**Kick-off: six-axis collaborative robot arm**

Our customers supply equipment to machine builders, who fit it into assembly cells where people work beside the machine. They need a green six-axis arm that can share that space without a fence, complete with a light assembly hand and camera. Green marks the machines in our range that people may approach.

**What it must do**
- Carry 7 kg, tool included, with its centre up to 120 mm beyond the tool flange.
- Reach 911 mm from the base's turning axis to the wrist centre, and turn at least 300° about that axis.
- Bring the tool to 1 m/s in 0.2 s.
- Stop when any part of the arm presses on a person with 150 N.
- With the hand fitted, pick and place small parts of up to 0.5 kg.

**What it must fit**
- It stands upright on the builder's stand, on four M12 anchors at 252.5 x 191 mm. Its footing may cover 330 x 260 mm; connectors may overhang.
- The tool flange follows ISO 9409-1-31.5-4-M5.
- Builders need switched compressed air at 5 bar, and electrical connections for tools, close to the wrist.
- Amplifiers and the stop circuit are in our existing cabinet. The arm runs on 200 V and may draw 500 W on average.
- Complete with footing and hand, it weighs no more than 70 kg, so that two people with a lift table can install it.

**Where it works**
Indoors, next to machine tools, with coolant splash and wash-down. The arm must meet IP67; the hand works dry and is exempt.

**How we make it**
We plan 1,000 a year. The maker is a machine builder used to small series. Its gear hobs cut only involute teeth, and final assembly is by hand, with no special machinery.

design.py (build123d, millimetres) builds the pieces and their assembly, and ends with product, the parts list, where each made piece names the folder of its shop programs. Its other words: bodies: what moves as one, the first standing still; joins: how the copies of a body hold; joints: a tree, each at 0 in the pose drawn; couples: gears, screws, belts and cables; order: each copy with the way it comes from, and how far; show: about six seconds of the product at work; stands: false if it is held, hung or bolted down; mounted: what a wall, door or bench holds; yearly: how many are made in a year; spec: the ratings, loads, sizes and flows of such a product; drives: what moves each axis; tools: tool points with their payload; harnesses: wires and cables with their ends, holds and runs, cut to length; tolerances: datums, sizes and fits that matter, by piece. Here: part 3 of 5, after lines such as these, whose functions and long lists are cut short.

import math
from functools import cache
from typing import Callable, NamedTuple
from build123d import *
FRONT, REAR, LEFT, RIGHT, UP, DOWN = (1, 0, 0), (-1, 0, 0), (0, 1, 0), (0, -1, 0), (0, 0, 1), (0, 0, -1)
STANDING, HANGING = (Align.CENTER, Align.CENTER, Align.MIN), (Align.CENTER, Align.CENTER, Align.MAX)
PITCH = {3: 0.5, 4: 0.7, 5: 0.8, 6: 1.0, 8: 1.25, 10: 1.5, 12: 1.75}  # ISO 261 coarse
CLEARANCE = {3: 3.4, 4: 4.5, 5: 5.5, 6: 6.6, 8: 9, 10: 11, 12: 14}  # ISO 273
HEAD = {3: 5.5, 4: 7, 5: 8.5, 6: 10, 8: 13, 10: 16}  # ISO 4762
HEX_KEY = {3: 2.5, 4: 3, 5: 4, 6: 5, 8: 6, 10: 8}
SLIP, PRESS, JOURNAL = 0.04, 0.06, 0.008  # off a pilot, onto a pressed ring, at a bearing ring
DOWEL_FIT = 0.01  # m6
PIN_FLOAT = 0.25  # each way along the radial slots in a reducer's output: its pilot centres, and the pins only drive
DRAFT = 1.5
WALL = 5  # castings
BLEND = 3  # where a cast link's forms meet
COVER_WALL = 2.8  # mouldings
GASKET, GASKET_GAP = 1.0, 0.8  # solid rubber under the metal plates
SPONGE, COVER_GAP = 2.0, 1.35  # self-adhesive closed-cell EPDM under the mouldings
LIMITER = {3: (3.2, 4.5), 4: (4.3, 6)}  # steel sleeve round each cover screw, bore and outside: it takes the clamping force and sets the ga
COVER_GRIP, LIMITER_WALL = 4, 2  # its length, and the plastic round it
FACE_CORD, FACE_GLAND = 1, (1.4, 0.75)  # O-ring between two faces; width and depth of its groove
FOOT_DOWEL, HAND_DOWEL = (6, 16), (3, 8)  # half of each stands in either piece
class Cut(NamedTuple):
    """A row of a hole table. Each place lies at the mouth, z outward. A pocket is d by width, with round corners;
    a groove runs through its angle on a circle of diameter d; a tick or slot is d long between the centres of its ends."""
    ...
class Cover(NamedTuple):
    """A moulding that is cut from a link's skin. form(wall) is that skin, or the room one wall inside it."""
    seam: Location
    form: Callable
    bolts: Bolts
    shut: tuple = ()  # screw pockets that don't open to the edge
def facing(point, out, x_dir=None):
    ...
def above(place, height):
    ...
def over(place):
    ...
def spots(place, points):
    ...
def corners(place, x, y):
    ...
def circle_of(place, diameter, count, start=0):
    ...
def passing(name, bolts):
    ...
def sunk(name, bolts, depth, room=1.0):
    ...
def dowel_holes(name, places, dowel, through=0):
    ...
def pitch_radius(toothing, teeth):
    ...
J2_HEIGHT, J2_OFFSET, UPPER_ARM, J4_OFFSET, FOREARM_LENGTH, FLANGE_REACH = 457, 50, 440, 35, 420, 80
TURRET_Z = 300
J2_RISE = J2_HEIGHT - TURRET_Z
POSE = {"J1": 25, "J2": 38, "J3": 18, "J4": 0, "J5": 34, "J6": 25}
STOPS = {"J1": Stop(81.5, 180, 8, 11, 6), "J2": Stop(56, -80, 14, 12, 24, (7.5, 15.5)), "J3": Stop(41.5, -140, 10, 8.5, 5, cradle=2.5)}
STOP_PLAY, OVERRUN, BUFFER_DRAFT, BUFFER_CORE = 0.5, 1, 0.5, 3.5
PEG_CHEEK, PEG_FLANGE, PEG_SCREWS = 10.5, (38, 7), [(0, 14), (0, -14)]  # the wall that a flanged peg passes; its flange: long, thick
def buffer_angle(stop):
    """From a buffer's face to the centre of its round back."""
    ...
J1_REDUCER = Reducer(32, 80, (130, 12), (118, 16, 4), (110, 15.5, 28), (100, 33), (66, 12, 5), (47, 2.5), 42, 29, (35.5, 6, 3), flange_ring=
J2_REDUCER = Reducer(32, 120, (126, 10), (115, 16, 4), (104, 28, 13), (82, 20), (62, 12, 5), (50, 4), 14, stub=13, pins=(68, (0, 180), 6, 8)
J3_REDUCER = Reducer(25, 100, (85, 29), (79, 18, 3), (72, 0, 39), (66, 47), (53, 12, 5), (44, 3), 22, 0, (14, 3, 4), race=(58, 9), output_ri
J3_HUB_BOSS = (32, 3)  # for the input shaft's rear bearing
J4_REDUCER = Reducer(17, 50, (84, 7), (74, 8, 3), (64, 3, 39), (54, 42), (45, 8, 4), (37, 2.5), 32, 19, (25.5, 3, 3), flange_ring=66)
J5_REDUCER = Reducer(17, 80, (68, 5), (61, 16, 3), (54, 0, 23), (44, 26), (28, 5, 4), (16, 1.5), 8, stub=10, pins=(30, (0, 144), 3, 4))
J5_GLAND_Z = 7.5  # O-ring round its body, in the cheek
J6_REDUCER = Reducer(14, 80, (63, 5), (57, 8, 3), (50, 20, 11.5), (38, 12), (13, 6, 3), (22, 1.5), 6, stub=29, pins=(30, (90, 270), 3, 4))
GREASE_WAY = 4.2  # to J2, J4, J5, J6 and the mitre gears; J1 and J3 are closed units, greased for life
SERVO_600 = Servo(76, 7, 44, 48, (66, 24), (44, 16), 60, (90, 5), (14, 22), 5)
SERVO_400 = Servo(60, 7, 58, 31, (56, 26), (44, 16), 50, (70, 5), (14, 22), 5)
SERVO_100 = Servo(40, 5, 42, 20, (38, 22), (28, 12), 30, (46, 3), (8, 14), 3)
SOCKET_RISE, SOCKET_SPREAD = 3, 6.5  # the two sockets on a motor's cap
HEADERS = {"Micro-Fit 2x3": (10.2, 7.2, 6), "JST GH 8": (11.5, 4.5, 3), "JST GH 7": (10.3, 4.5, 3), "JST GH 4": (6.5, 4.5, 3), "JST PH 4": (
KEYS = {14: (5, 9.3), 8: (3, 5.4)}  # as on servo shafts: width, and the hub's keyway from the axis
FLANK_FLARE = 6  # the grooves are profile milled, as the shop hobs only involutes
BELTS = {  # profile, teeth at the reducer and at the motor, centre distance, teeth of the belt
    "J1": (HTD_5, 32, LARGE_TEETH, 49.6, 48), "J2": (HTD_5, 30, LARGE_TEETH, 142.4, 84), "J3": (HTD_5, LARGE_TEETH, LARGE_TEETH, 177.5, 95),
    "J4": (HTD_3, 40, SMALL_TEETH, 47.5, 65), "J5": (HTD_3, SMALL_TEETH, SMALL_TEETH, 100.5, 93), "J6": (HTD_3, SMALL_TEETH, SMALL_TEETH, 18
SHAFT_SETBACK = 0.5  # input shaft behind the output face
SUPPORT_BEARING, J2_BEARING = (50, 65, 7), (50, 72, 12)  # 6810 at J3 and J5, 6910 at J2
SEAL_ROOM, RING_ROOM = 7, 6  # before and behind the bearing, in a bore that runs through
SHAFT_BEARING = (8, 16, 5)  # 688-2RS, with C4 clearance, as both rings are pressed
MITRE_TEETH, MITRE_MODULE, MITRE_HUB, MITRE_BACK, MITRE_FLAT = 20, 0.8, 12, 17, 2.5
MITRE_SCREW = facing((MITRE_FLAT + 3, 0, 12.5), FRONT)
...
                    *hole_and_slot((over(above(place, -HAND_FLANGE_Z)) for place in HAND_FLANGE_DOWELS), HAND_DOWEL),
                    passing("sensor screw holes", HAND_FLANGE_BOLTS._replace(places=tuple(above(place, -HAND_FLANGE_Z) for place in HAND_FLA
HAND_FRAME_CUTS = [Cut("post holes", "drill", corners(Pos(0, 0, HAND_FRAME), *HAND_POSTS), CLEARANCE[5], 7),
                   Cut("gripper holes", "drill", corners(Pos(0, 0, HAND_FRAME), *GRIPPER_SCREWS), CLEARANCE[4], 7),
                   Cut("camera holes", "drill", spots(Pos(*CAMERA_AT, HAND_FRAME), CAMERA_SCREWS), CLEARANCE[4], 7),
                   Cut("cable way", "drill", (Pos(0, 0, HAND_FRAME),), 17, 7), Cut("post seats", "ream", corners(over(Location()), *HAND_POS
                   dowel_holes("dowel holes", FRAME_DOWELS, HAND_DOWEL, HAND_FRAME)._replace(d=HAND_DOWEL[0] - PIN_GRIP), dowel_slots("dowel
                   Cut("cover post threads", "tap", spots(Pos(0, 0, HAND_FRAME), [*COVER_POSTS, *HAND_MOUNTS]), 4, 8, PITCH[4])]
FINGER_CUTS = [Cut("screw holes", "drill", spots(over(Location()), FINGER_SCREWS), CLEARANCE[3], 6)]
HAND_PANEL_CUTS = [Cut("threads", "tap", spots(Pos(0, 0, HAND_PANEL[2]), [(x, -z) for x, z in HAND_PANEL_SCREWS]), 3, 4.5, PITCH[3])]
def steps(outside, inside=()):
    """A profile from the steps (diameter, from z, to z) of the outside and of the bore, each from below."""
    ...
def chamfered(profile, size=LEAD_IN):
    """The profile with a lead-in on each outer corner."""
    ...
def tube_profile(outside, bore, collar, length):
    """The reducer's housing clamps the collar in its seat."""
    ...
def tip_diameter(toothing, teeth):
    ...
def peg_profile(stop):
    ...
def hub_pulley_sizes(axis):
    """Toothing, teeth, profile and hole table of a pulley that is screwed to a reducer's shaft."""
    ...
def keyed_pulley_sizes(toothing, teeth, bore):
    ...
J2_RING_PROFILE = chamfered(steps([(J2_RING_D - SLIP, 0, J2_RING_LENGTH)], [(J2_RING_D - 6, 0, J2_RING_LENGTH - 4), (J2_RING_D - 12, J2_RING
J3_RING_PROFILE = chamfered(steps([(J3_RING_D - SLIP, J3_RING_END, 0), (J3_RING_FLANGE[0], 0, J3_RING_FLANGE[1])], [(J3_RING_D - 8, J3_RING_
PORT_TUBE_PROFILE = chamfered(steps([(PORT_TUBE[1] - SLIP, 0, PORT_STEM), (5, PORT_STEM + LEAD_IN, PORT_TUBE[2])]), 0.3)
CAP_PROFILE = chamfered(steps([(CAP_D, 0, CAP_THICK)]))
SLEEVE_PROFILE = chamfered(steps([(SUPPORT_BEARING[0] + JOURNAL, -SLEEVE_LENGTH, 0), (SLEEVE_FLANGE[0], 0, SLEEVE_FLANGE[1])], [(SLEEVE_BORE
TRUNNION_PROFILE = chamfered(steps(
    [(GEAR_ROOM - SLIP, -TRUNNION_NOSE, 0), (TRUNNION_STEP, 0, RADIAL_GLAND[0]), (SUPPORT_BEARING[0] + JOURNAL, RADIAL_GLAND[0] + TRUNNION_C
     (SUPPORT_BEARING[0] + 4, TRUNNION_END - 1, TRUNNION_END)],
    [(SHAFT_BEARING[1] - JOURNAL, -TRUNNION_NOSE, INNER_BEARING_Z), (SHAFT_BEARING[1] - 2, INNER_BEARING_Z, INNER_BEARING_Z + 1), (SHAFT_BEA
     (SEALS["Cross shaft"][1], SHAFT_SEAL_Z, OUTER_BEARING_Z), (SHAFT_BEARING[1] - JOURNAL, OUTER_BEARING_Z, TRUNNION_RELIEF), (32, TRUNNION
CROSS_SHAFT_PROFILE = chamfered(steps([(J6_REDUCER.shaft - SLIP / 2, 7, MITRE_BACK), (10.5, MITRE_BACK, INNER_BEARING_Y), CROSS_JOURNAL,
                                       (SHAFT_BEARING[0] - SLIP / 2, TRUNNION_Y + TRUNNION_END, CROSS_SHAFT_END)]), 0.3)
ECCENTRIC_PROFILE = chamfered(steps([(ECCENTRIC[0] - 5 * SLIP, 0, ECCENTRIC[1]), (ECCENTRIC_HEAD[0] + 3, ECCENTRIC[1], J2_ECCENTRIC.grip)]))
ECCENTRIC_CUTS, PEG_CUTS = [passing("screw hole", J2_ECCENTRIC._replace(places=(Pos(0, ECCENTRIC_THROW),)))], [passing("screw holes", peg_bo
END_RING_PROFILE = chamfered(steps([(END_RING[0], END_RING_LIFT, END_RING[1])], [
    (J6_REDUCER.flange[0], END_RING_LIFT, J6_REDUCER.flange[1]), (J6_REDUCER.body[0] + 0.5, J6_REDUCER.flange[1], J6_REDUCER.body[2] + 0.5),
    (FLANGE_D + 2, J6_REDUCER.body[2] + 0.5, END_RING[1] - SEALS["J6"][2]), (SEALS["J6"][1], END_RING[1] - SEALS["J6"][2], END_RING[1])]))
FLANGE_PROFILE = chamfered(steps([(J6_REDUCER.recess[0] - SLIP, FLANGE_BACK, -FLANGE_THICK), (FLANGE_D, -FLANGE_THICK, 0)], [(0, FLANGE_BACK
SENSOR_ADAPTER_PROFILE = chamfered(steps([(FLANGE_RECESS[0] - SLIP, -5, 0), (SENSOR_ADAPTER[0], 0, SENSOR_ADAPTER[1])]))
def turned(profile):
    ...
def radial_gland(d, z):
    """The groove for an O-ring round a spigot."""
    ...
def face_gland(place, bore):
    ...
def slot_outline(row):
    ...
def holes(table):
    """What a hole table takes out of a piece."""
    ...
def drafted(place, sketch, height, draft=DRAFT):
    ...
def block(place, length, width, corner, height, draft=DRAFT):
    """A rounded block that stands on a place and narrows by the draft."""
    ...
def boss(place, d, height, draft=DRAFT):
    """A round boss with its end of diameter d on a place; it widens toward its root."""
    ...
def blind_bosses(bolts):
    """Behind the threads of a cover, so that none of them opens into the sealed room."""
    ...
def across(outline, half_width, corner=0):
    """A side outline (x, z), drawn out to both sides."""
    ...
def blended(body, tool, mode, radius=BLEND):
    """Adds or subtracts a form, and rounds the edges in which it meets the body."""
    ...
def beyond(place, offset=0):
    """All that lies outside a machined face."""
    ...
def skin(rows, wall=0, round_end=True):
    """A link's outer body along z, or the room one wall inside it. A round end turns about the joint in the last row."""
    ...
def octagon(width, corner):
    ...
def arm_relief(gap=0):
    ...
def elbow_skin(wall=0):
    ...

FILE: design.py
def elbow_outside(stock=0):
    y, x, z, radius = ELBOW_BOSS[-1]
    with BuildPart() as elbow:
        add(elbow_skin())
        add([boss(above(J3_SUPPORT, stock), 2 * ELBOW_HUB, 14), block(ELBOW_NOSE, 24, 12, 5, 15, 8)])
        add(drafted(above(STOP_LUG.places[0], -STOP_LUG.depth), slot_outline(STOP_LUG), STOP_LUG.depth + stock))
        if stock:
            add(boss(facing((x, y + stock, z), LEFT), 2 * radius - 1, 2 * stock))
            extrude(elbow.faces().sort_by(Axis.X)[-1], amount=stock)
        add(beyond(ELBOW_SEAM, stock), mode=Mode.SUBTRACT)
    return elbow.part


def elbow_room():
    """Room for the J4 motor and the cables, with the cored bores"""
    wide, high, middle, corner = ELBOW_WINDOW
    with BuildPart() as room:
        add(ALONG_X * skin(ELBOW_ROWS, WALL, False))
        add([beyond(ELBOW_SEAM, -13), beyond(facing((BULKHEAD, 0, 0), FRONT))], mode=Mode.SUBTRACT)
        add(block(ELBOW_SEAM * Pos(0, middle, -20), wide, high, corner, 45, 0))
        add(boss(J3_WALL_FACE, J3_REDUCER.flange[0] + 4, J3_WALL_FACE.position.Y + 1, 0))  # for the J3 reducer's drum, on its way in
        add([boss(above(over(J3_WALL_FACE), 2), 96, 20), boss(above(over(J3_SUPPORT), SEAL_ROOM + SUPPORT_BEARING[2] + RING_ROOM - 1), 78, 20)], mode=Mode.SUBTRACT)
        add([boss(above(place, 2), 12, 20) for place in (*J4_BOSSES, ELBOW_EARTH)], mode=Mode.SUBTRACT)
        add([boss(facing((0, 96, 0), LEFT), 64, 62), boss(facing((0, -96, 0), RIGHT), 53, 50)])
        add(J4_MOUTH * turned([(0, -55), (16, -55), (16, -37), (31, -37), (31, -16), (40.5, -16), (40.5, 20), (0, 20)]))
    return room.part


def make_elbow():
    with BuildPart() as elbow:
        add(elbow_outside())
        add(elbow_room(), mode=Mode.SUBTRACT)
        add(holes(ELBOW_CUTS), mode=Mode.SUBTRACT)
    return elbow.part


def wrist_gap():
    with BuildPart() as gap:
        add(across([(90, 60), *WRIST_WINDOW, (90, -60)], WRIST_GAP, 8))
        fillet(gap.faces().filter_by(Axis.Y).edges(), 4)
    return gap.part


def forearm_outside(stock=0):
    with BuildPart() as forearm:
        add(blended(ALONG_X * skin(FOREARM_ROWS), wrist_gap(), Mode.SUBTRACT, BLEND / 2))
        add([beyond(FOREARM_RIGHT, stock), beyond(FOREARM_LEFT * Pos(600 + FOREARM_SPLIT - 0.5, 0), stock)], mode=Mode.SUBTRACT)
        add(across(CHEEK_WEB, WRIST_GAP + 1).cut(Solid.make_box(200, 2 * CHEEK_WEB_FACE, 200, Plane((-100, -CHEEK_WEB_FACE, -100)))))
        add([boss(facing((0, -way[1] * (end + CHEEK_GAP), 0), way), CHEEK_BOSS, WRIST_GAP - end, 6) for way, end in ((LEFT, WRIST_RIGHT), (RIGHT, WRIST_END))])
        add(across(FORK_BLOCK, WRIST_GAP + 1))
        with Locations(FORK_NOTCH[:2]):
            Box(8, FORK_NOTCH[2], 40, align=(Align.MIN, Align.CENTER, Align.CENTER), mode=Mode.SUBTRACT)
        if stock:
            extrude(forearm.faces().sort_by(Axis.X)[0], amount=stock)
    return forearm.part

def forearm_room():
    """Room for the wrist motors, the valves and the cables"""
    start, end, high = FOREARM_WINDOW
    hatch_start, hatch_end, hatch_high = FOREARM_HATCH
    with BuildPart() as room:
        add(ALONG_X * skin(FOREARM_ROWS, WALL))
        add([beyond(FOREARM_RIGHT, -FOREARM_DECK), beyond(FOREARM_LEFT * Pos(600 + FOREARM_SPLIT - 6, 0), -FOREARM_DECK),
             beyond(J4_SEAT, -11), beyond(facing((-92, 0, 0), FRONT))], mode=Mode.SUBTRACT)
        add(across([(-100, 40), (-100, -40), (-86, -40), (-64, -19), (-64, 19), (-86, 40)], FOREARM_SEAM_Y - FOREARM_DECK - 1, 4))
        add([block(facing((-194, 10, PORT_CEILING + 16), DOWN), 64, 28, 6, 16), block(over(TOOL_PLATE_FACE), 60, 70, 6, 8)], mode=Mode.SUBTRACT)
        add([boss(above(FOREARM_MOUNT, 2), 12, 8), block(FOREARM_MOUNT * Pos(14, 0, -8), 42, 14, 6, 6, 0), *blind_bosses(TOOL_PLATE_BOLTS)], mode=Mode.SUBTRACT)  # with the tie mount's pillar
        add([block(facing(((start + end) / 2, way[1] * 25, 0), way), end - start, high, 5, 50) for way in (LEFT, RIGHT)])
        add(block(facing(((hatch_start + hatch_end) / 2, -25, 0), RIGHT), hatch_end - hatch_start + 8, hatch_high + 4, 12, 50))
    return room.part


def make_forearm():
    with BuildPart() as forearm:
        add(forearm_outside())
        add(forearm_room(), mode=Mode.SUBTRACT)
        add(holes(FOREARM_CUTS), mode=Mode.SUBTRACT)
    return forearm.part


def wrist_outside(stock=0):
    left, right, r, ring = WRIST_END + stock, -WRIST_RIGHT - stock, WRIST_D / 2, WRIST_RING / 2
    neck = [(d / 2, x) for x, d in NECK[:-1]] + [(NECK[-1][1] / 2, NECK[-1][0] + stock)]
    with BuildPart() as wrist:
        add(facing((0, 0, 0), LEFT, REAR) * turned([(0, right), (r, right), (r, WRIST_STEP - 1), (ring, WRIST_STEP), (ring, left), (0, left)]))
        add(facing((0, 0, 0), FRONT) * turned([(0, neck[0][1]), *neck, (0, neck[-1][1])]))
        if not stock:
            add([boss(over(face), WRIST_RING + 1, 6, 0) for face in (J5_MOUTH, WRIST_SIDE)], mode=Mode.SUBTRACT)
    return wrist.part


def wrist_room():
    """The cored bores"""
    with BuildPart() as room:
        add(facing((0, 0, 0), LEFT) * turned([(0, -56), (16, -55), (16, 8), (6, 9), (6, 17.5), (25, 19.5), (25, 55), (0, 56)]))
        add(facing((0, 0, 0), FRONT) * turned([(0, 0), (8.5, 0), (8.5, 37), (23, 38), (23, 80), (0, 81)]))
    return room.part


def make_wrist_body():
    with BuildPart() as wrist:
        add(wrist_outside())
        add([wrist_room(), *holes(WRIST_CUTS)], mode=Mode.SUBTRACT)
    return wrist.part


# ================================================================ covers and gaskets
def turret_cover_form(wall):
    return skin(TURRET_ROWS, wall).cut(*[boss(facing((x, TURRET_SEAM_Y + 2, z), LEFT), EYEBOLT_COLLAR + 0.5 + 2 * wall, 30, 6) for x, z in LUGS])


def arm_right_cover_form(wall):
    return skin(ARM_ROWS, wall).cut(arm_relief(0.5 + wall))


def arm_left_cover_form(wall):
    return skin(ARM_ROWS, wall)


def elbow_cap_form(wall):
    flanks = [ELBOW_SEAM * Pos(side * (y - wall - 0.05), 0) * Rot(0, side * (90 - DRAFT), 0) for side, y in ((1, ELBOW_ROWS[5][4]), (-1, ELBOW_END))]
    return elbow_skin(wall).cut(*map(beyond, flanks))


def end_wall(x, way):
    """What lies past the drafted end of a cover on the forearm's right side."""
    return beyond(Pos(x, -FOREARM_SEAM_Y, 0) * Rot(0, 0, -2 * way[0]) * facing((0, 0, 0), way))


def forearm_cover_form(wall):
    start, end, high, face = FOREARM_PAD
    side = FOREARM_ROWS[0][4]
    with BuildPart() as form:
        add(ALONG_X * skin(FOREARM_ROWS, wall))
        with BuildSketch(Plane.XZ.offset(side - wall - 1)):  # raised pad over the belt
            with Locations(((start + end) / 2, 0)):
                SlotOverall(end - start - wall, high - wall)
        extrude(amount=face - side + 1, taper=35)
        if not wall:
            add([boss(facing((x, 1 - face, z), LEFT), 2, 2) for x, z in PAD_DIMPLES], mode=Mode.SUBTRACT)
        add(end_wall(FOREARM_SPLIT + 0.5 + wall, REAR), mode=Mode.SUBTRACT)
    return form.part


def short_cover_form(wall):
    return (ALONG_X * skin(FOREARM_ROWS, wall)).cut(end_wall(FOREARM_BACK + 0.3 + wall, REAR), end_wall(FOREARM_SPLIT - 0.5 - wall, FRONT))


def battery_lid_form(wall):
    length, width, height = BATTERY_LID
    with BuildPart() as form:
        add(block(above(BATTERY_FACE, -2), length - 2 * wall, width - 2 * wall, 8 - wall, height + 2 - wall, 2))
        fillet(form.faces().sort_by(Axis.Y)[-1].edges(), 4.5 - wall)
    return form.part


TURRET_COVER = Cover(TURRET_SEAM, turret_cover_form, TURRET_COVER_BOLTS)
ARM_RIGHT_COVER = Cover(ARM_RIGHT_SEAM, arm_right_cover_form, ARM_RIGHT_BOLTS, shut=(0,))
ARM_LEFT_COVER = Cover(ARM_LEFT_SEAM, arm_left_cover_form, ARM_LEFT_BOLTS)
ELBOW_CAP = Cover(ELBOW_SEAM, elbow_cap_form, ELBOW_CAP_BOLTS)
FOREARM_COVER = Cover(FOREARM_RIGHT, forearm_cover_form, FOREARM_RIGHT_BOLTS)
SHORT_COVER = Cover(FOREARM_RIGHT, short_cover_form, SHORT_COVER_BOLTS)
BATTERY_COVER = Cover(BATTERY_FACE, battery_lid_form, LID_BOLTS)


def cover_screws(cover):
    """The screws' places in the cover's own frame, whose z = 0 is its rim."""
    return [cover.seam.inverse() * place for place in cover.bolts.places]


def screw_pocket(d, floor, shut):
    with BuildPart() as pocket:
        with BuildSketch(Plane.XY.offset(floor)):
            if shut:
                Circle(d / 2)
            else:
                with Locations((8, 0)):
                    SlotCenterToCenter(16, d)
        extrude(amount=50, taper=-DRAFT)
    return pocket.part


@cache
def cover_sides(cover):
    """The outside of a cover with its screw pockets, and the hollow under it."""
    into_own, d = above(cover.seam, COVER_GAP).inverse(), HEAD[cover.bolts.size] + 2
    sides = []
    for wall, width, floor in ((0, d, COVER_GRIP - COVER_GAP), (COVER_WALL, d + 4, -1)):
        with BuildPart() as side:
            add(into_own * cover.form(wall))
            split(bisect_by=Plane.XY)
            add([place * screw_pocket(width, floor, k in cover.shut) for k, place in enumerate(cover_screws(cover))], mode=Mode.SUBTRACT)
            if not wall:  # a full wall round each sleeve, however near the edge
                add([boss(above(place, floor), LIMITER[cover.bolts.size][1] + 2 * LIMITER_WALL, floor) for place in cover_screws(cover)])
        sides.append(max(side.solids(), key=lambda solid: solid.volume))
    return sides


@cache
def make_cover(cover):
    outside, hollow = cover_sides(cover)
    with BuildPart() as shell:
        add(outside)
        add(hollow, mode=Mode.SUBTRACT)
        with Locations(*cover_screws(cover)):
            Cylinder(LIMITER[cover.bolts.size][1] / 2, 2 * COVER_GRIP, mode=Mode.SUBTRACT)
    return shell.part


def make_gasket(cover):
    """Cut to the cover's rim and stuck to it round the sleeves, which let it be squeezed by a third"""
    rim = max((face for face in make_cover(cover).faces() if abs(face.center().Z) < 0.01), key=lambda face: face.area)
    with BuildPart() as gasket:
        extrude(rim, amount=SPONGE, dir=UP)
    return gasket.part


def make_turret_cover():
    return make_cover(TURRET_COVER)


def make_arm_right_cover():
    return make_cover(ARM_RIGHT_COVER)


def make_arm_left_cover():
    return make_cover(ARM_LEFT_COVER)


def make_elbow_cap():
    return make_cover(ELBOW_CAP)


def make_forearm_cover():
    return make_cover(FOREARM_COVER)


def make_short_cover():
    return make_cover(SHORT_COVER)


def make_battery_lid():
    return make_cover(BATTERY_COVER)


def make_saddle_plug():
    """An arched rubber lid over the threading hole; its neck snaps behind the wall."""
    head, neck = SADDLE_PLUG_D
    with BuildPart() as plug:
        with BuildSketch() as arch:
            Circle(head / 2)
            Rectangle(head / 2, head, align=(Align.MAX, Align.CENTER))
            fillet(arch.vertices().group_by(Axis.X)[0], 2)
        extrude(amount=1.5)
        add(turned([(neck / 2 - 2, -7), (neck / 2, -7), (neck / 2 + 1, -5.6), (neck / 2 + 1, -5), (neck / 2 + 0.2, -5), (neck / 2 + 0.2, 0), (neck / 2 - 2.2, 0)]))
    return plug.part


def make_shoulder_cap():
    with BuildPart() as cap:
        add(turned(CAP_PROFILE))
        add(holes(CAP_CUTS), mode=Mode.SUBTRACT)
    return cap.part


PANEL_CUTS = [Cut("socket threads", "tap", corners(Pos(*MAIN_SOCKET_AT, PANEL[2]), *MAIN_HOLES), 4, 6, PITCH[4]), Cut("earth threads", "tap", spots(Pos(0, 0, PANEL[2]), [EARTH_AT, BOND_AT]), 4, 6, PITCH[4]),
              Cut("air inlet threads", "tap", spots(Pos(0, 0, PANEL[2]), AIR_INLETS), 12, 7, 1)]


def make_rear_panel():
    with BuildPart() as panel:
        with BuildSketch():
            RectangleRounded(*PANEL[:2], 5)
            with Locations(MAIN_SOCKET_AT):
                RectangleRounded(*MAIN_CUTOUT, 2, mode=Mode.SUBTRACT)
            with Locations(*PANEL_SCREWS):
                Circle(CLEARANCE[4] / 2, mode=Mode.SUBTRACT)
        extrude(amount=PANEL[2])
        add(holes(PANEL_CUTS), mode=Mode.SUBTRACT)
    return panel.part


def make_panel_gasket():
    with BuildPart() as gasket:
        with BuildSketch():
            RectangleRounded(*PANEL[:2], 5)
            RectangleRounded(*PANEL_WINDOW, 4, mode=Mode.SUBTRACT)
            with Locations(*PANEL_SCREWS):
                Circle(CLEARANCE[4] / 2, mode=Mode.SUBTRACT)
        extrude(amount=GASKET)
    return gasket.part


def make_connector_plate():
    with BuildPart() as plate:
        with BuildSketch():
            RectangleRounded(*TOOL_PLATE[:2], 5.5)
            with Locations(*corners(Location(), *TOOL_PLATE_HOLES)):
                Circle(CLEARANCE[4] / 2, mode=Mode.SUBTRACT)
        extrude(amount=TOOL_PLATE[2])
        add(holes(TOOL_PLATE_CUTS), mode=Mode.SUBTRACT)
    return plate.part


def make_connector_gasket():
    with BuildPart() as gasket:
        with BuildSketch():
            RectangleRounded(*TOOL_PLATE[:2], 5.5)
            RectangleRounded(45, 46, 10, mode=Mode.SUBTRACT)
            with Locations(*corners(Location(), *TOOL_PLATE_HOLES)):
                Circle(CLEARANCE[4] / 2, mode=Mode.SUBTRACT)
        extrude(amount=GASKET)
    return gasket.part


# ================================================================ drive parts
def motor_plate_cuts(servo):
    top, (circle, size) = Pos(0, 0, servo.plate), servo.screws
    table = [Cut("motor pilot", "fit", (top,), servo.pilot, servo.plate + 0.5), Cut("motor threads", "tap", circle_of(top, circle, 4, 45), size, servo.plate + 2, PITCH[size])]
    return table + [Cut("post threads", "tap", spots(top, PLATE_POSTS), 4, servo.plate + 2, PITCH[4])] * (servo is SERVO_600)


def make_motor_plate(servo, ears=None):
    """The slots let the motor slide to tension its belt."""
    ears = ears or PLATE_EARS[servo]
    with BuildPart() as plate:
        with BuildSketch() as outline:
            if servo is SERVO_600:
                Polygon(*J2_PLATE, align=None)
                fillet(outline.vertices().filter_by(lambda corner: corner.X < 0 and abs(corner.Y) == servo.frame / 2), 8)
                fillet(outline.vertices().filter_by(lambda corner: (corner.X, corner.Y) in J2_PLATE), 3)
                with Locations(ECCENTRIC_AT):
                    SlotCenterToCenter(2 * ECCENTRIC_THROW + 1, ECCENTRIC[0], 90, mode=Mode.SUBTRACT)
            else:
                RectangleRounded(servo.frame, servo.frame, 5 if servo is SERVO_400 else 3)
                with Locations(*[(x, y / 2) for x, y in ears]):
                    RectangleRounded(EAR_WIDTH + PLATE_SLIDE, ears[0][1] + EAR_WIDTH, EAR_WIDTH / 2)
            with Locations(*ears):
                SlotCenterToCenter(*((2 * ECCENTRIC_THROW, CLEARANCE[5]) if servo is SERVO_600 else (PLATE_SLIDE, CLEARANCE[4])), mode=Mode.SUBTRACT)
        extrude(amount=servo.plate)
        add(holes(motor_plate_cuts(servo)), mode=Mode.SUBTRACT)
    return plate.part


def make_belt_eccentric():
    """A socket turns it about its screw, which then clamps it."""
    with BuildPart() as eccentric:
        add(turned(ECCENTRIC_PROFILE))
        add(hexagon(ECCENTRIC_HEAD[0], 0, J2_ECCENTRIC.grip), mode=Mode.INTERSECT)
        add(holes(ECCENTRIC_CUTS), mode=Mode.SUBTRACT)
    return eccentric.part


def make_stop_peg(axis):
    """Its flange lies along the blow and takes the moment."""
    with BuildPart() as peg:
        add(turned(peg_profile(STOPS[axis])))
        Box(STOPS[axis].peg + 2, 2 * PEG_FLANGE[0], 2 * PEG_FLANGE[0], mode=Mode.INTERSECT)
        add(holes(PEG_CUTS), mode=Mode.SUBTRACT)
    return peg.part


def make_buffer(axis):
    """Glued into the end of a stop groove; its face is y = 0."""
    stop = STOPS[axis]
    with BuildPart() as buffer:
        with BuildSketch():
            with BuildLine() as middle:
                CenterArc((-stop.radius, 0), stop.radius, -20, 20 + buffer_angle(stop))
            SlotArc(middle.wire(), stop.peg + 2 * STOP_PLAY)
            split(bisect_by=Plane.XZ, keep=Keep.BOTTOM)
            for along in stop.cores:
                with Locations(Pos(-stop.radius, 0) * Rot(0, 0, math.degrees(along / stop.radius)) * Pos(stop.radius, 0)):
                    Circle(BUFFER_CORE / 2, mode=Mode.SUBTRACT)
            if stop.cradle:
                with Locations((0, stop.cradle - stop.peg / 2)):
                    Circle(stop.peg / 2, mode=Mode.SUBTRACT)
        extrude(amount=stop.depth - STOP_PLAY, dir=UP, taper=BUFFER_DRAFT)
    return buffer.part


def tooth_gap(toothing, teeth):
    """One groove about +x, from land to land, as (x, y, radius of the arc that ends there; anticlockwise if positive)."""
    rim, floor, tip = tip_diameter(toothing, teeth) / 2, toothing.gap / 2, toothing.tip
    centre, along, aside = Vector(rim - toothing.depth + floor, 0), Vector(1, 0).rotate(Axis.Z, FLANK_FLARE), Vector(0, 1).rotate(Axis.Z, FLANK_FLARE)
    flank = math.sqrt((rim - tip) ** 2 - (floor + tip + centre.dot(aside)) ** 2) - centre.dot(along)
    foot = centre + aside * floor
    top = foot + along * flank
    land = (top + aside * tip).normalized() * rim
    return [(land.X, land.Y, 0), (top.X, top.Y, -tip), (foot.X, foot.Y, 0), (centre.X - floor, 0, floor), (foot.X, -foot.Y, floor), (top.X, -top.Y, 0), (land.X, -land.Y, -tip)]


def toothed(toothing, teeth, profile, table):
    gap = tooth_gap(toothing, teeth)
    x, y, _ = gap[0]
    with BuildSketch() as groove:
        with BuildLine():
            for before, corner in zip(gap, gap[1:]):
                if corner[2]:
                    RadiusArc(before[:2], corner[:2], -corner[2])
                else:
                    Line(before[:2], corner[:2])
            Polyline((x, -y), (x + 1, -y), (x + 1, y), (x, y))
        make_face()
    with BuildPart() as pulley:
        add(turned(profile))
        with BuildSketch():
            with PolarLocations(0, teeth):
                add(groove.sketch)
        extrude(amount=(toothing.width + 1) / 2, both=True, mode=Mode.SUBTRACT)
        add(holes(table), mode=Mode.SUBTRACT)
    return pulley.part


def make_keyed_pulley(toothing, teeth, bore):
    width, reach = KEYS[bore]
    with BuildPart() as pulley:
        add(toothed(*keyed_pulley_sizes(toothing, teeth, bore)))
        Box(reach, width, 30, align=(Align.MIN, Align.CENTER, Align.CENTER), mode=Mode.SUBTRACT)
    return pulley.part


def make_hub_pulley(axis):
    return toothed(*hub_pulley_sizes(axis))


def make_support_sleeve():
    with BuildPart() as sleeve:
        add(turned(SLEEVE_PROFILE))
        add(holes(SLEEVE_CUTS), mode=Mode.SUBTRACT)
    return sleeve.part


def make_j2_centring_ring():
    return turned(J2_RING_PROFILE)


def make_j3_centring_ring():
    with BuildPart() as ring:
        add(turned(J3_RING_PROFILE))
        add(holes(J3_RING_CUTS), mode=Mode.SUBTRACT)
    return ring.part


def make_port_tube():
    """Screwed down its port with thread sealant, into the manifold's O-ring; a hexagon key in its bore takes it out again."""
    with BuildPart() as tube:
        add(turned(PORT_TUBE_PROFILE))
        add(hexagon(PORT_TUBE[0], 0, PORT_TUBE[2]), mode=Mode.SUBTRACT)
    return tube.part


def make_cable_tube(sizes):
    return turned(tube_profile(*sizes))


def make_trunnion():
    with BuildPart() as trunnion:
        add(turned(TRUNNION_PROFILE))
        add([radial_gland(GEAR_ROOM, NOSE_GLAND_Z), *holes(TRUNNION_CUTS)], mode=Mode.SUBTRACT)
    return trunnion.part


def make_cross_shaft():
    (middle, length), (width, reach) = CROSS_KEY, KEYS[SHAFT_BEARING[0]]
    with BuildPart() as shaft:
        add(turned(CROSS_SHAFT_PROFILE))
        with BuildSketch(Plane.YZ.offset(reach - 0.1 - width)):  # keyway for the pulley
            with Locations((0, middle)):
                SlotOverall(length, width, rotation=90)
        extrude(amount=width, mode=Mode.SUBTRACT)
        with Locations((MITRE_FLAT, 0, 0)):  # flat for the gear
            Box(2, 8, MITRE_BACK - 2, align=(Align.MIN, Align.CENTER, Align.MIN), mode=Mode.SUBTRACT)
    return shaft.part


def make_end_ring():
    with BuildPart() as ring:
        add(turned(END_RING_PROFILE))
        add(holes(END_RING_CUTS), mode=Mode.SUBTRACT)
    return ring.part


def make_tool_flange():
    with BuildPart() as flange:
        add(turned(FLANGE_PROFILE))
        add(holes(FLANGE_CUTS), mode=Mode.SUBTRACT)
    return flange.part


# ================================================================ hand
def make_sensor_adapter():
    with BuildPart() as adapter:
        add(turned(SENSOR_ADAPTER_PROFILE))
        add(holes(SENSOR_ADAPTER_CUTS), mode=Mode.SUBTRACT)
    return adapter.part


def make_hand_flange():
    with BuildPart() as flange:
        extrude(octagon(HAND_FLANGE[0], 20), amount=HAND_FLANGE[1])
        add(holes(HAND_FLANGE_CUTS), mode=Mode.SUBTRACT)
    return flange.part


def make_hand_frame():
    with BuildPart() as frame:
        with BuildSketch() as outline:
            Polygon(*HAND_FRAME_OUTLINE, align=None)
            fillet(outline.vertices(), 5)
        extrude(amount=HAND_FRAME)
        add(holes(HAND_FRAME_CUTS), mode=Mode.SUBTRACT)
    return frame.part


def hand_cover_openings():
    """In the front wall, whose rim is y = 0."""
    middle, width, depth = HAND_NOTCH
    with BuildSketch() as openings:
        with Locations((middle, 0)):
            RectangleRounded(width, 2 * depth, 3)
        for points, d in ((HAND_VENTS, HAND_VENT), (HAND_PANEL_SCREWS, CLEARANCE[3]), ([HAND_LAMP], LAMP_D)):
            with Locations(*[(x, -z) for x, z in points]):
                Circle(d / 2)
    return openings.sketch


def make_hand_cover():
    """A tray with four bent sides and open corners; its floor's outside is z = 0."""
    t, height = HAND_SHEET, HAND_COVER_HEIGHT
    with BuildPart() as cover:
        for plane, wide, long in ((Plane.XZ, *HAND_COVER), (Plane.YZ, *HAND_COVER[::-1])):
            with BuildSketch(plane):
                with Locations((0, height)):
                    RectangleRounded(wide, 2 * height, 2 * t)
                    RectangleRounded(wide - 2 * t, 2 * (height - t), t, mode=Mode.SUBTRACT)
                    Rectangle(wide, height, align=(Align.CENTER, Align.MIN), mode=Mode.SUBTRACT)
            extrude(amount=long / 2 - 2 * t, both=True)
        with Locations((0, HAND_COVER[1] / 2, HAND_COVER_BACK)):  # lower back wall
            Box(HAND_COVER[0], 3 * t, height, align=STANDING, mode=Mode.SUBTRACT)
        with BuildSketch():
            RectangleRounded(*HAND_OPENING, 2)
            with Locations(*COVER_POSTS):
                Circle(CLEARANCE[4] / 2)
        extrude(amount=t, mode=Mode.SUBTRACT)
        extrude(Plane.XZ * Pos(0, height) * hand_cover_openings(), amount=HAND_COVER[1], mode=Mode.SUBTRACT)
    return cover.part


def make_hand_panel():
    """Closes the notch in the cover's front wall, whose rim is y = 0."""
    with BuildPart() as panel:
        with BuildSketch():
            with Locations((HAND_NOTCH[0], -1 - HAND_PANEL[1] / 2)):
                RectangleRounded(*HAND_PANEL[:2], 2)
        extrude(amount=HAND_PANEL[2])
        add(holes(HAND_PANEL_CUTS), mode=Mode.SUBTRACT)
    return panel.part


def make_finger():
    with BuildPart() as finger:
        add(across(FINGER, FINGER_WIDTH / 2, 2.6))
        add(holes(FINGER_CUTS), mode=Mode.SUBTRACT)
    return finger.part


def make_sensor_board():
    with BuildPart() as board:
        with BuildSketch():
            Rectangle(*BOARD[:2])
            with Locations(*corners(Location(), *BOARD_HOLES)):
                Circle(1.6, mode=Mode.SUBTRACT)
        extrude(amount=BOARD[2])
    return board.part


# ================================================================ bought parts
def hexagon(across_flats, start, end):
    with BuildPart() as bar:
        with BuildSketch(Plane.XY.offset(start)):
            RegularPolygon(across_flats / 2, 6, major_radius=False)
        extrude(amount=end - start)
    return bar.part


def plain_holes(places, d, depth):
    return [over(place) * Solid.make_cylinder(d / 2, depth) for place in places]


def make_screw(size, length):
    r = HEAD[size] / 2
    with BuildPart() as screw:
        add(turned([(0, -length), (size / 2 - 0.4, -length), (size / 2, 0.4 - length), (size / 2, 0), (r, 0), (r, 0.9 * size), (r - 0.09 * size, size), (0, size)]))
        add(hexagon(HEX_KEY[size], 0.45 * size, size), mode=Mode.SUBTRACT)
    return screw.part

def make_set_screw(size, length):
    with BuildPart() as screw:
        Cylinder(size / 2, length, align=HANGING)
        add(hexagon(size / 2, -0.4 * size, 0), mode=Mode.SUBTRACT)
    return screw.part


def make_washer(bore, outside, thickness):
    return turned(steps([(outside, 0, thickness)], [(bore, 0, thickness)]))


def make_dowel(d, length):
    return turned(chamfered(steps([(d, 0, length)]), d / 10))


def make_pull_dowel():
    with BuildPart() as dowel:
        add(make_dowel(PULL_DOWEL[0] + DOWEL_FIT, PULL_DOWEL[1]))
        add(plain_holes([Pos(0, 0, PULL_DOWEL[1])], 4, 6), mode=Mode.SUBTRACT)
    return dowel.part


def make_anchor_bolt():
    length, (flats, height) = PLATE_SIZE[2] + ANCHOR_WASHER[2], ANCHOR_HEAD
    with BuildPart() as bolt:
        add(turned(chamfered(steps([(ANCHOR_BOLT, -length, 0), (flats + 3, 0, height)]), 1)))
        add(hexagon(flats, -length, height), mode=Mode.INTERSECT)
    return bolt.part


def make_o_ring(bore, cord):
    with BuildPart() as ring:
        Torus((bore + cord) / 2, cord / 2)
    return ring.part


def make_snap_ring(bore, outside, thick):
    with BuildPart() as ring:
        add(make_washer(bore, outside, thick))
        Box(outside, 7, 2 * thick, align=(Align.MIN, Align.CENTER, Align.CENTER), mode=Mode.SUBTRACT)
    return ring.part


def make_limiter(size):
    return make_washer(LIMITER[size][0], LIMITER[size][1] + PRESS, COVER_GRIP)


def header(place, plug):
    """The hollow that a plug goes into."""
    with BuildPart() as hollow:
        Box(*HEADERS[plug], align=HANGING)
    return place * hollow.part


def make_light_pipe():
    return turned(chamfered(steps([(LAMP_D + PRESS, -16, 0), (LAMP_D + 2, 0, 1.2)]), 0.4))


def key(width, length):
    """A parallel key that lies along z, from x = 0 outward."""
    with BuildPart() as piece:
        with BuildSketch(Plane.YZ):
            SlotOverall(length, width, rotation=90)
        extrude(amount=width)
    return piece.part


def shaft_key(shaft, middle, length):
    width, reach = KEYS[shaft]
    return Pos(reach - 0.1 - width, 0, middle) * key(width, length)


def standoff_thread(size, length):
    return min(2.5 * size, length - 1)


def make_standoff(size, length):
    with BuildPart() as standoff:
        add(hexagon({3: 5.5, 4: 7}[size], 0, length))
        Cylinder(size / 2, size + 1, align=HANGING)
        add(plain_holes([Pos(0, 0, length)], size, standoff_thread(size, length)), mode=Mode.SUBTRACT)
    return standoff.part


def make_hand_post():
    d, length = POST_PILOT
    with BuildPart() as post:
        add(hexagon(POST_FLATS, 0, HAND_POST))
        add(turned(chamfered(steps([(5, -POST_STUD, -length), (d - SLIP / 2, -length, HAND_POST + length)]), 0.3)))
        add(plain_holes([Pos(0, 0, HAND_POST + length)], 5, 15), mode=Mode.SUBTRACT)
    return post.part


def make_outer_ring(bore, outside, width):
    return turned(chamfered(steps([(outside, 0, width)], [(bore + (outside - bore) / 3 + 0.05, 0, width)]), 0.2))


def make_inner_ring(bore, outside, width):
    return turned(chamfered(steps([(bore + (outside - bore) / 3 - 0.05, 0, width)], [(bore, 0, width)]), 0.2))


def make_lip_seal(shaft, outside, width):
    r, rim = shaft / 2, outside / 2
    return turned([(r + 1.2, 0), (rim, 0), (rim, width), (rim - 1.2, width), (rim - 1.2, 1.2), (r + 2, 1.2), (r + 1.2, width - 0.6), (r, width - 0.6), (r, width - 1.6)][::-1])


def reducer_inside(reducer):
    """Diameter of the flexible cup, and the heights of its rim, of the wave generator's top and of its floor."""
    back, length = -reducer.body[1], reducer.body[1] + reducer.output[1]
    floor = reducer.body[2] - reducer.race[1] if reducer.race else reducer.output[1] - max(round(0.3 * length), 10)
    return min(round(2.54 * reducer.size), reducer.output[0] - 2), back + 4, back + 4 + round(0.2 * length), floor


def output_thread(reducer):
    return reducer.output[1] - reducer.body[2] - 1 if reducer.race else 2 * reducer.output_screws[2]


def drum_threads():
    return [J3_SEAT.inverse() * place for place in J3_FLANGE_BOLTS.places], J3_FLANGE_BOLTS.size, 9


def make_reducer_housing(reducer):
    """Circular spline, with the outer ring of the crossed roller bearing."""
    (body, depth, top), (cup, rim, _, floor) = reducer.body, reducer_inside(reducer)
    bolts = flange_bolts(reducer, Location(), 0)
    with BuildPart() as housing:
        add(turned(chamfered(steps([(body, -depth, top)]))))
        Cylinder(reducer.flange[0] / 2, reducer.flange[1], align=STANDING)
        if reducer is J1_REDUCER:  # lead-in for the seal's lip
            chamfer(housing.edges().filter_by(GeomType.CIRCLE).group_by(SortBy.RADIUS)[-1].sort_by(Axis.Z)[-1], 1.5)
        if reducer in (J4_REDUCER, J6_REDUCER):  # grease inlet
            add(plain_holes([facing((0, body / 2, 24 if reducer is J4_REDUCER else NECK_PLUG.position.X - NECK[-1][0]), LEFT)], 3, body / 2), mode=Mode.SUBTRACT)
        if reducer is J6_REDUCER:
            Cylinder(J6_NOSE[0] / 2, depth + J6_NOSE[1], align=HANGING)
        if reducer is J3_REDUCER:
            Cylinder(J3_HUB_BOSS[0] / 2, J3_HUB_BOSS[1], align=HANGING)
        add(turned(steps([(reducer.shaft + 0.1, -60, rim - 0.5), (cup + 0.4, rim - 0.5, floor - 0.1), ((reducer.race or reducer.output)[0] + 0.1, floor - 0.1, top)])), mode=Mode.SUBTRACT)
        add(plain_holes(*drum_threads()) if reducer is J3_REDUCER else holes([passing("flange holes", bolts)._replace(kind="seat", depth=bolts.grip)]), mode=Mode.SUBTRACT)
        if reducer is J5_REDUCER:
            add([radial_gland(body, J5_GLAND_Z), *plain_holes(map(over, bolts.places), HEAD[3] + 0.3, bolts.grip - J5_FLANGE_BOLTS.grip)], mode=Mode.SUBTRACT)
        if reducer.flange_ring:
            add(face_gland(over(Location()), reducer.flange_ring), mode=Mode.SUBTRACT)
    return housing.part


def make_reducer_output(reducer):
    """Output flange, with the flexible cup."""
    (d, face), (cup, rim, _, floor), (recess, deep) = reducer.output, reducer_inside(reducer), reducer.recess
    bolts = output_bolts(reducer, Location(), 0, 0)
    neck = reducer.body[2] + 0.5
    outside = [(cup, rim, floor - 0.2), (reducer.race[0], floor - 0.2, neck), (d, neck, face)] if reducer.race else [(cup, rim, floor), (d, floor, face)]
    with BuildPart() as output:
        add(turned(chamfered(steps(outside), 0.3)))
        add(plain_holes([Pos(0, 0, face)], recess, deep) + plain_holes([Pos(0, 0, floor - 1.2 * bool(reducer.race))], cup - 2, 60), mode=Mode.SUBTRACT)
        if reducer.output_ring:
            add(face_gland(Pos(0, 0, face), reducer.output_ring), mode=Mode.SUBTRACT)
        if reducer.input_screws:
            Hole(reducer.shaft / 2 + 0.05)
        add(plain_holes(bolts.places, bolts.size, output_thread(reducer)), mode=Mode.SUBTRACT)
        if reducer.pins:
            add(holes([Cut("pin slots", "slot", output_pins(reducer, Location()), 2 * PIN_FLOAT, reducer.pins[3] + 0.5, width=reducer.pins[2] + DOWEL_FIT)]), mode=Mode.SUBTRACT)
        if reducer in (J2_REDUCER, J5_REDUCER):  # grease inlet
            Hole(GREASE_WAY / 2)
    return output.part


def input_places(reducer):
    circle, count, _ = reducer.input_screws
    return circle_of(Pos(0, 0, reducer.output[1] - SHAFT_SETBACK), circle, count)


def make_wave_generator(reducer):
    cup, rim, top, floor = reducer_inside(reducer)
    start, end = -reducer.body[1] - (reducer.stub or -SHAFT_SETBACK), reducer.output[1] - SHAFT_SETBACK if reducer.input_screws else floor - 0.1
    with BuildPart() as generator:
        add(turned(chamfered(steps([(reducer.shaft, start, rim - 0.4), (cup - 2.4, rim - 0.4, top), (reducer.shaft, top, end)], [(reducer.bore, start, end)]), 0.3)))
        if reducer.input_screws:
            add(plain_holes(input_places(reducer), reducer.input_screws[2], 8), mode=Mode.SUBTRACT)
        elif reducer.shaft in KEYS:
            add(shaft_key(reducer.shaft, start + reducer.stub / 2 - 0.5, reducer.stub - 3))
        else:
            with Locations((0, 0, MITRE_BACK - NECK[-1][0])):
                Cylinder(MITRE_COLLAR[0] / 2, MITRE_COLLAR[1], align=STANDING)
            with Locations((MITRE_FLAT, 0, start)):
                Box(2, 8, 8, align=(Align.MIN, Align.CENTER, Align.MIN), mode=Mode.SUBTRACT)
    return generator.part


def make_stator(servo):
    circle, size = servo.screws
    with BuildPart() as stator:
        with BuildSketch():
            RectangleRounded(servo.frame, servo.frame, size)
            with PolarLocations(circle / 2, 4, 45):
                Circle(CLEARANCE[size] / 2, mode=Mode.SUBTRACT)
        extrude(amount=-servo.flange)
        with BuildSketch(Plane.XY.offset(-servo.flange)):
            Rectangle(servo.frame, servo.frame)
            Rectangle(circle - HEAD[size] - 1, circle - HEAD[size] - 1, rotation=45, mode=Mode.INTERSECT)
        extrude(amount=servo.flange - servo.stator)
        add(turned(chamfered(steps([(servo.pilot, -1, min(servo.plate - 1, 3))]), 0.3)))
        add(plain_holes([Pos(0, 0, -servo.flange - 2)], servo.rotor + 1, servo.stator - 2 * servo.flange - 2), mode=Mode.SUBTRACT)
        Hole(servo.shaft[0] / 2 + 0.04)
    return stator.part


def make_rotor(servo):
    """Shaft with its key, magnets and brake disc."""
    (d, length), disc = servo.shaft, -servo.stator - 2
    low, high = servo.flange - servo.stator + 0.1, -servo.flange - 2.1
    with BuildPart() as rotor:
        add(turned(chamfered(steps([(d, -servo.stator - servo.brake[1] - 2, disc - 3), (servo.brake[0] - 10, disc - 3, disc), (d, disc, low), (servo.rotor, low, high), (d, high, length)]), 0.3)))
        add(shaft_key(d, length / 2 + 2, length - 6))
    return rotor.part


def make_brake(servo):
    (d, length), top = servo.brake, -servo.stator
    return turned(steps([(d, top - length, top)], [(servo.shaft[0] + 2, top - length, top - 6), (d - 8, top - 6, top)]))


def motor_socket(servo, side):
    """Mouth of the power (side 1) or encoder (side -1) socket."""
    d, length = servo.encoder
    return facing((d / 2 + SOCKET_RISE, side * SOCKET_SPREAD, -servo.stator - servo.brake[1] - length / 2), FRONT)


def make_encoder(servo):
    (d, length), top = servo.encoder, -servo.stator - servo.brake[1]
    with BuildPart() as encoder:
        add(turned(chamfered(steps([(d, top - length, top)], [(0, top - length, top - 3), (servo.shaft[0] + 2, top - 3, top)]), 1)))
        with Locations((d / 2 + SOCKET_RISE, 0, top - length / 2)):
            Box(9, 4 * SOCKET_SPREAD, 10, align=(Align.MAX, Align.CENTER, Align.CENTER))
        add([header(motor_socket(servo, 1), "Micro-Fit 2x3"), header(motor_socket(servo, -1), "JST GH 7")], mode=Mode.SUBTRACT)
    return encoder.part


def make_belt(axis):
    """The reducer's pulley turns about z, the motor's lies toward +x."""
    toothing, big, small, centres, teeth = BELTS[axis]

    def loop(height):
        r1, r2 = (pitch_radius(toothing, n) + height for n in (big, small))
        lean = Vector(0, 1).rotate(Axis.Z, -math.degrees(math.asin((r1 - r2) / centres)))
        a, b = lean * r1, lean * r2 + Vector(centres, 0)
        return Wire([Edge.make_three_point_arc((a.X, -a.Y), (-r1, 0), a), Edge.make_line(a, b),
                     Edge.make_three_point_arc(b, (centres + r2, 0), (b.X, -b.Y)), Edge.make_line((b.X, -b.Y), (a.X, -a.Y))])

    cords, land = loop(0), loop(-toothing.cord)
    first = cords.param_at_point((-pitch_radius(toothing, big), 0, 0))
    middles = [loop(-1.7 * toothing.cord).closest_points(cords @ ((first + k / teeth) % 1))[0] for k in range(teeth)]
    with BuildPart() as belt:
        with BuildSketch():
            add(Face(loop(toothing.back - toothing.cord)))
            add(Face(land), mode=Mode.SUBTRACT)
            with Locations(*middles):
                Circle(0.42 * toothing.gap)
        extrude(amount=toothing.width / 2, both=True)
    return belt.part


def make_mitre_gear():
    """The apex of its cones is the origin."""
    r = MITRE_TEETH * MITRE_MODULE / 2
    flank = [(0.83, 5.2), (0.89, 5.2), (1, 4.1), (1.15, 1.6)]  # radius in pitch radii, half the tooth in degrees
    tooth = [(f, -a) for f, a in flank] + flank[::-1]
    with BuildPart() as gear:
        for z in (0.6 * r, 1.1 * r):
            with BuildSketch(Plane.XY.offset(z)):
                Polygon(*[Vector(f * z, 0).rotate(Axis.Z, a + 360 * k / MITRE_TEETH) for k in range(MITRE_TEETH) for f, a in tooth], align=None)
        loft(ruled=True)
        add(turned([(0, 7), (4, 7), (6, 5), (7, 5), (9, 7), (7.2, 8.8), (0, 8.8)]), mode=Mode.INTERSECT)
        add(turned(steps([(MITRE_HUB, 8, MITRE_BACK)])))
        Hole(J6_REDUCER.shaft / 2)
        with Locations((MITRE_FLAT, 0, 7)):
            Box(1, 4, 3, align=(Align.MIN, Align.CENTER, Align.MIN))
        add(plain_holes([above(MITRE_SCREW, 1)], 3, 5), mode=Mode.SUBTRACT)
    return gear.part


def make_gauge():
    with BuildPart() as gauge:
        Box(*GAUGE, align=STANDING)
    return gauge.part


def make_round_socket(plug, thread, pins):
    with BuildPart() as socket:
        add(turned(steps([(thread, -8, 0), (plug + 3, 0, 10)], [(0, -8, 3), (plug, 3, 10)])))
        add(hexagon(thread + 2, 0, 3))
        add(header(over(Pos(0, 0, -8)), f"JST GH {pins}"), mode=Mode.SUBTRACT)
    return socket.part


def make_round_plug(angled):
    with BuildPart() as plug:
        add(turned(chamfered(steps([(12, -6, 0), (16, 0, 8), (13, 8, 22 if angled else 40)]))))
        if angled:
            add(facing((0, 0, 15), FRONT) * turned(chamfered(steps([(12, 0, 28), (14, 28, 36), (9, 36, 42)]))))
    return plug.part


def make_socket_cap():
    return turned(chamfered(steps([(8, -5, 0), (12, 0, 5)])))


def make_port_plug():
    with BuildPart() as plug:
        add(turned(chamfered(steps([(5, -4, 0), (8, 0, 3)]), 0.4)))
        add(hexagon(7, -4, 3), mode=Mode.INTERSECT)
        with Locations((0, 0, 3)):
            Box(9, 1, 2.4, mode=Mode.SUBTRACT)
    return plug.part


def make_main_socket():
    width, length, height = MAIN_SOCKET
    with BuildPart() as socket:
        add(block(Location(), width, length, 4, 4, 0))
        add(block(Location(), width - 2, 73, 4, height, 0))
        with Locations(*[(0, side * LEVER_PEG[0], height + LEVER_PEG[1]) for side in (-1, 1)]):  # pegs for the levers
            Cylinder(PEG / 2, width + 3.6, rotation=(0, 90, 0))
        add(block(over(Location()), MAIN_CUTOUT[0] - 2, MAIN_CUTOUT[1] - 2, 2, 4, 0))
        add(plain_holes(corners(Pos(0, 0, 4), *MAIN_HOLES), CLEARANCE[4], 4), mode=Mode.SUBTRACT)
    return socket.part


def make_hood():
    width, length, height = HOOD
    with BuildPart() as hood:
        add(block(Pos(0, 0, -10), width + 2, length, 5, height + 10, 1))
        add(block(over(Location()), MAIN_SOCKET[0] - 2, 73, 4, 10, 0), mode=Mode.SUBTRACT)
        add([Pos(0, y, height) * part for y in (-GLAND_SPREAD, GLAND_SPREAD) for part in (hexagon(26, 0, 9), turned(chamfered(steps([(23, 8, GLAND_LENGTH)]), 2.5)))])
        with Locations(*[(0, side * LEVER_PIVOT[0], LEVER_PIVOT[1]) for side in (-1, 1)]):
            Cylinder(PEG / 2, width + 6, rotation=(0, 90, 0))
    return hood.part


def make_locking_lever():
    """Drawn in the hood's frame: two cheeks and a rolled grip."""
    (y, z, r), inner = LEVER_GRIP, HOOD[0] / 2 + 1.1
    with BuildPart() as lever:
        with BuildSketch(Plane.YZ) as cheek:
            Polygon((LEVER_PEG[0] - 6, LEVER_PEG[1] - 7), (y, z - r), (y, z + r), (LEVER_PIVOT[0] - 6, LEVER_PIVOT[1] + 8), align=None)
            fillet(cheek.vertices().group_by(Axis.X)[0], 4)
            with Locations((y, z)):
                Circle(r)
            with Locations(LEVER_PIVOT, LEVER_PEG):
                Circle(PEG / 2 + 0.02, mode=Mode.SUBTRACT)
        extrude(amount=inner + LEVER_SHEET, both=True)
        with BuildSketch(Plane.YZ):
            with Locations((y, z)):
                Circle(r - LEVER_SHEET)
            Rectangle(HOOD[1] + 1, HOOD[2])
        extrude(amount=inner, both=True, mode=Mode.SUBTRACT)
    return lever.part


def make_air_inlet():
    with BuildPart() as inlet:
        add(turned(steps([(12, -12, 0), (10, 0, 14)])))
        add(hexagon(14, 0, 6))
        Hole(HOSE[0] / 2)
    return inlet.part


def cell_places():
    return [facing(((k - 1.5) * CELL_PITCH, (-1) ** k * -CELL[1] / 2, 2 + CELL[0] / 2), (0, (-1) ** k, 0)) for k in range(4)]


def make_cell():
    return turned(steps([(CELL[0], 0, CELL[1] - 1.2), (5.1, CELL[1] - 1.2, CELL[1])]))


CELL_HEADER = facing((-16, HOLDER[1] / 2 + 3.5, 10), FRONT, UP)


def make_cell_holder():
    ears = [BATTERY_FACE.inverse() * place for place in HOLDER_BOLTS.places]
    with BuildPart() as holder:
        Box(*HOLDER, align=STANDING)
        add(block(over(CELL_HEADER), 8, 8, 1, 6, 0))
        add(header(CELL_HEADER, "JST PH 2"), mode=Mode.SUBTRACT)
        with Locations(*ears):
            Box(9, 10, HOLDER_BOLTS.grip, align=STANDING)
            Hole(CLEARANCE[3] / 2)
        with Locations(*[place.position + Plane(place).z_dir * CELL[1] / 2 for place in cell_places()]):
            Cylinder(CELL[0] / 2 + 0.15, CELL[1], rotation=(90, 0, 0), mode=Mode.SUBTRACT)
            Box(CELL[0] + 0.3, CELL[1], 10, align=STANDING, mode=Mode.SUBTRACT)
    return holder.part


VALVE_INLETS, VALVE_HEADER = [facing((53, y, 27), FRONT) for y in (-39, -22)], facing((53, -50, 27), FRONT)


def valve_ports():
    return [Pos(place.position.X - VALVES.position.X, place.position.Y - VALVES.position.Y, MANIFOLD_TOP) for place in PORTS]


def make_valve_block():
    """Supply and exhaust come by hose. Six O-ring sockets on top are the three valves' outlets; the seventh has the plain supply."""
    low = (Align.MIN, Align.MIN, Align.MIN)
    with BuildPart() as valves:
        with BuildSketch(Plane.XZ):
            SlotOverall(66, EAR_WIDTH, rotation=90)
            with Locations(*PLATE_EARS[SERVO_100]):
                Circle(CLEARANCE[4] / 2, mode=Mode.SUBTRACT)
        extrude(amount=-VALVE_BOLTS.grip)
        with Locations((-5, -38, -4)):
            Box(10, 38, 22, align=low)
        with Locations(*[(-11, -38 + 11 * k, -8) for k in range(3)]):
            Box(23, 10, 29.5, align=low)
        with Locations((-7, -57, 21)):
            Box(60, 41, MANIFOLD_TOP - 21, align=low)
        add([*plain_holes(valve_ports(), PORT_TUBE[1], 6), *plain_holes(VALVE_INLETS, HOSE[0], 9), header(VALVE_HEADER, "JST PH 4")], mode=Mode.SUBTRACT)
    return valves.part


def make_tie_mount():
    with BuildPart() as mount:
        add(block(Pos(4, 0), 20, 10, 2, 2, 0))
        with Locations((10, 0, 0)):
            Box(8, 8, 5, align=STANDING)
        with Locations((10, 0, 2)):
            Box(4.5, 10, 1.6, align=STANDING, mode=Mode.SUBTRACT)
        Hole(CLEARANCE[4] / 2)
    return mount.part


def make_conduit_clamp():
    with BuildPart() as clamp:
        add(block(Pos(0, -5.5), 16, 27, 2, 1.5, 0))
        Hole(CLEARANCE[8] / 2)
        with Locations(CLAMP_RING):
            Cylinder(CONDUIT / 2 + 1.4, 16, rotation=(0, 90, 0))
            Cylinder(CONDUIT / 2, 16, rotation=(0, 90, 0), mode=Mode.SUBTRACT)
    return clamp.part


def make_wrist_sensor():
    """Drawn in the hand's frame."""
    with BuildPart() as sensor:
        add(turned(chamfered(steps([(WRIST_SENSOR[0], SENSOR_ADAPTER[1], HAND_FLANGE_Z - 1), (50, HAND_FLANGE_Z - 1, HAND_FLANGE_Z)]), 1)))
        add(holes([sunk("seats", WRIST_SENSOR_BOLTS, 14), passing("holes", WRIST_SENSOR_BOLTS)]) + plain_holes(HAND_FLANGE_BOLTS.places, 5, 8), mode=Mode.SUBTRACT)
        add(holes([dowel_holes("dowel holes", (*map(over, SENSOR_DOWELS), *HAND_FLANGE_DOWELS), HAND_DOWEL)]), mode=Mode.SUBTRACT)
    return sensor.part


def make_gripper_body():
    with BuildPart() as gripper:
        add(block(Location(), *GRIPPER[:2], 2, GRIPPER[2], 0))
        with Locations(*[(side * (JAW_X - JAW_STROKE / 2), 0, GRIPPER[2] - 4) for side in (-1, 1)]):  # guides
            Box(JAW[0] + JAW_STROKE, 14.1, 4.1, align=HANGING, mode=Mode.SUBTRACT)
            Box(JAW[0] + JAW_STROKE, 8.1, 4, align=STANDING, mode=Mode.SUBTRACT)
        with Locations((0, 0, GRIPPER[2] - 7)):  # room for the racks
            Box(GRIPPER[0] - 6, 14.1, 6, align=HANGING, mode=Mode.SUBTRACT)
        add(turned(steps([(16.5, 19.9, GRIPPER[2] - 19.9), (PINION + 0.06, GRIPPER[2] - 19.9, GRIPPER[2] - 8)])), mode=Mode.SUBTRACT)
        add(plain_holes(corners(over(Location()), *GRIPPER_SCREWS), 4, 8) + holes([dowel_holes("dowel holes", map(over, spots(Location(), GRIPPER_DOWELS)), HAND_DOWEL)]), mode=Mode.SUBTRACT)
    return gripper.part


def make_jaw():
    with BuildPart() as jaw:
        with Locations((0, 0, -4.05)):
            Box(JAW[0], 14, 4, align=HANGING)
            Box(JAW[0], 8, 5, align=STANDING)
        with Locations((0, PINION / 2 + 2, -12.5)):  # rack
            Box(JAW[0], 3.9, 5, align=STANDING)
            Box(JAW_X + 4, 3.9, 4, align=(Align.MAX, Align.CENTER, Align.MIN))
        with Locations((0, 0, JAW[2])):
            Box(*JAW[:2], JAW[2] - 0.3, align=HANGING)
        add(plain_holes(spots(Pos(0, 0, JAW[2]), FINGER_SCREWS), 3, 6.5), mode=Mode.SUBTRACT)
    return jaw.part


def make_finger_pad():
    return block(Location(), *FINGER_PAD[:2], 1, FINGER_PAD[2], 0)


def make_gripper_pinion():
    """On its motor's rotor."""
    return turned(steps([(16, 20, GRIPPER[2] - 20), (PINION, GRIPPER[2] - 20, GRIPPER[2] - 8.5)]))


def make_camera():
    (width, length), (light, start, thick) = CAMERA, RING_LIGHT
    with BuildPart() as camera:
        add(block(Location(), width, width, 2, length, 0))
        add(turned(chamfered(steps([(width - 2, length - 1, start), (light, start, start + thick)], [(0, length - 1, start + 4), (light - 24, start + 4, start + thick)]), 1)))
        add(plain_holes(spots(over(Location()), CAMERA_SCREWS), 4, 8) + holes([dowel_holes("dowel holes", map(over, spots(Location(), CAMERA_DOWELS)), HAND_DOWEL)]), mode=Mode.SUBTRACT)
    return camera.part


# ================================================================ where each copy stands, in the order of assembly
BASE = Location()
TURRET = Pos(0, 0, TURRET_Z) * Rot(0, 0, POSE["J1"])
ARM = TURRET * Pos(J2_OFFSET, 0, J2_RISE) * Rot(0, POSE["J2"], 0)
ELBOW = ARM * Pos(0, 0, UPPER_ARM) * Rot(0, POSE["J3"], 0)
FOREARM = ELBOW * Pos(FOREARM_LENGTH, 0, J4_OFFSET) * Rot(POSE["J4"], 0, 0)
WRIST = FOREARM * Rot(0, POSE["J5"], 0)
HAND = WRIST * facing((FLANGE_REACH, 0, 0), FRONT, UP) * Rot(0, 0, POSE["J6"])
LINKS = {"base": BASE, "turret": TURRET, "upper arm": ARM, "elbow": ELBOW, "forearm": FOREARM, "wrist": WRIST, "hand": HAND}
SERVO_NAMES = {SERVO_600: "600 W motor", SERVO_400: "400 W motor", SERVO_100: "100 W motor"}
PLACES, BODIES, JOINS, SPINNING, COUPLES, MOTORS = {}, {link: [] for link in LINKS}, [], [], [], {}


def point(place):
    return [round(v, 4) for v in place.position]


def way(place):
    return [round(v, 7) for v in Plane(place).z_dir]


def copy_of(piece, body, place):
    PLACES.setdefault(piece, []).append(place)
    name = f"{piece}-{len(PLACES[piece])}"
    BODIES.setdefault(body, []).append(name)
    return name


def step(names, side, travel):
    return {"put": list(names), "from": way(side), "travel": travel}


def fit(piece, link, *places, travel=60, under=False, body=None, join=None):
    """A step that puts copies of a piece at places of a link. They come down their own z, or up it (under)."""
    places = [LINKS[link] * place for place in places or [Location()]]
    names = [copy_of(piece, body or link, place) for place in places]
    JOINS.extend([name, *join] for name in names if join)
    return step(names, over(places[0]) if under else places[0], travel)


def screws(link, bolts, frame=Location(), kind="Screw", body=None, travel=60):
    return fit(f"{kind} M{bolts.size}x{bolts.length}", link, *[frame * above(place, bolts.grip) for place in bolts.places], travel=travel, body=body)


def dowels(link, size, places, seat):
    """Pressed into the face that the places lie on."""
    return fit("Dowel {}x{}".format(*size), link, *[above(place, -size[1] / 2) for place in places], join=(seat, "press"))


def face_ring(name, link, place):
    """Stuck with grease into its groove under the place."""
    return fit(f"{name} O-ring", link, above(place, -FACE_GLAND[1] / 2), travel=30)
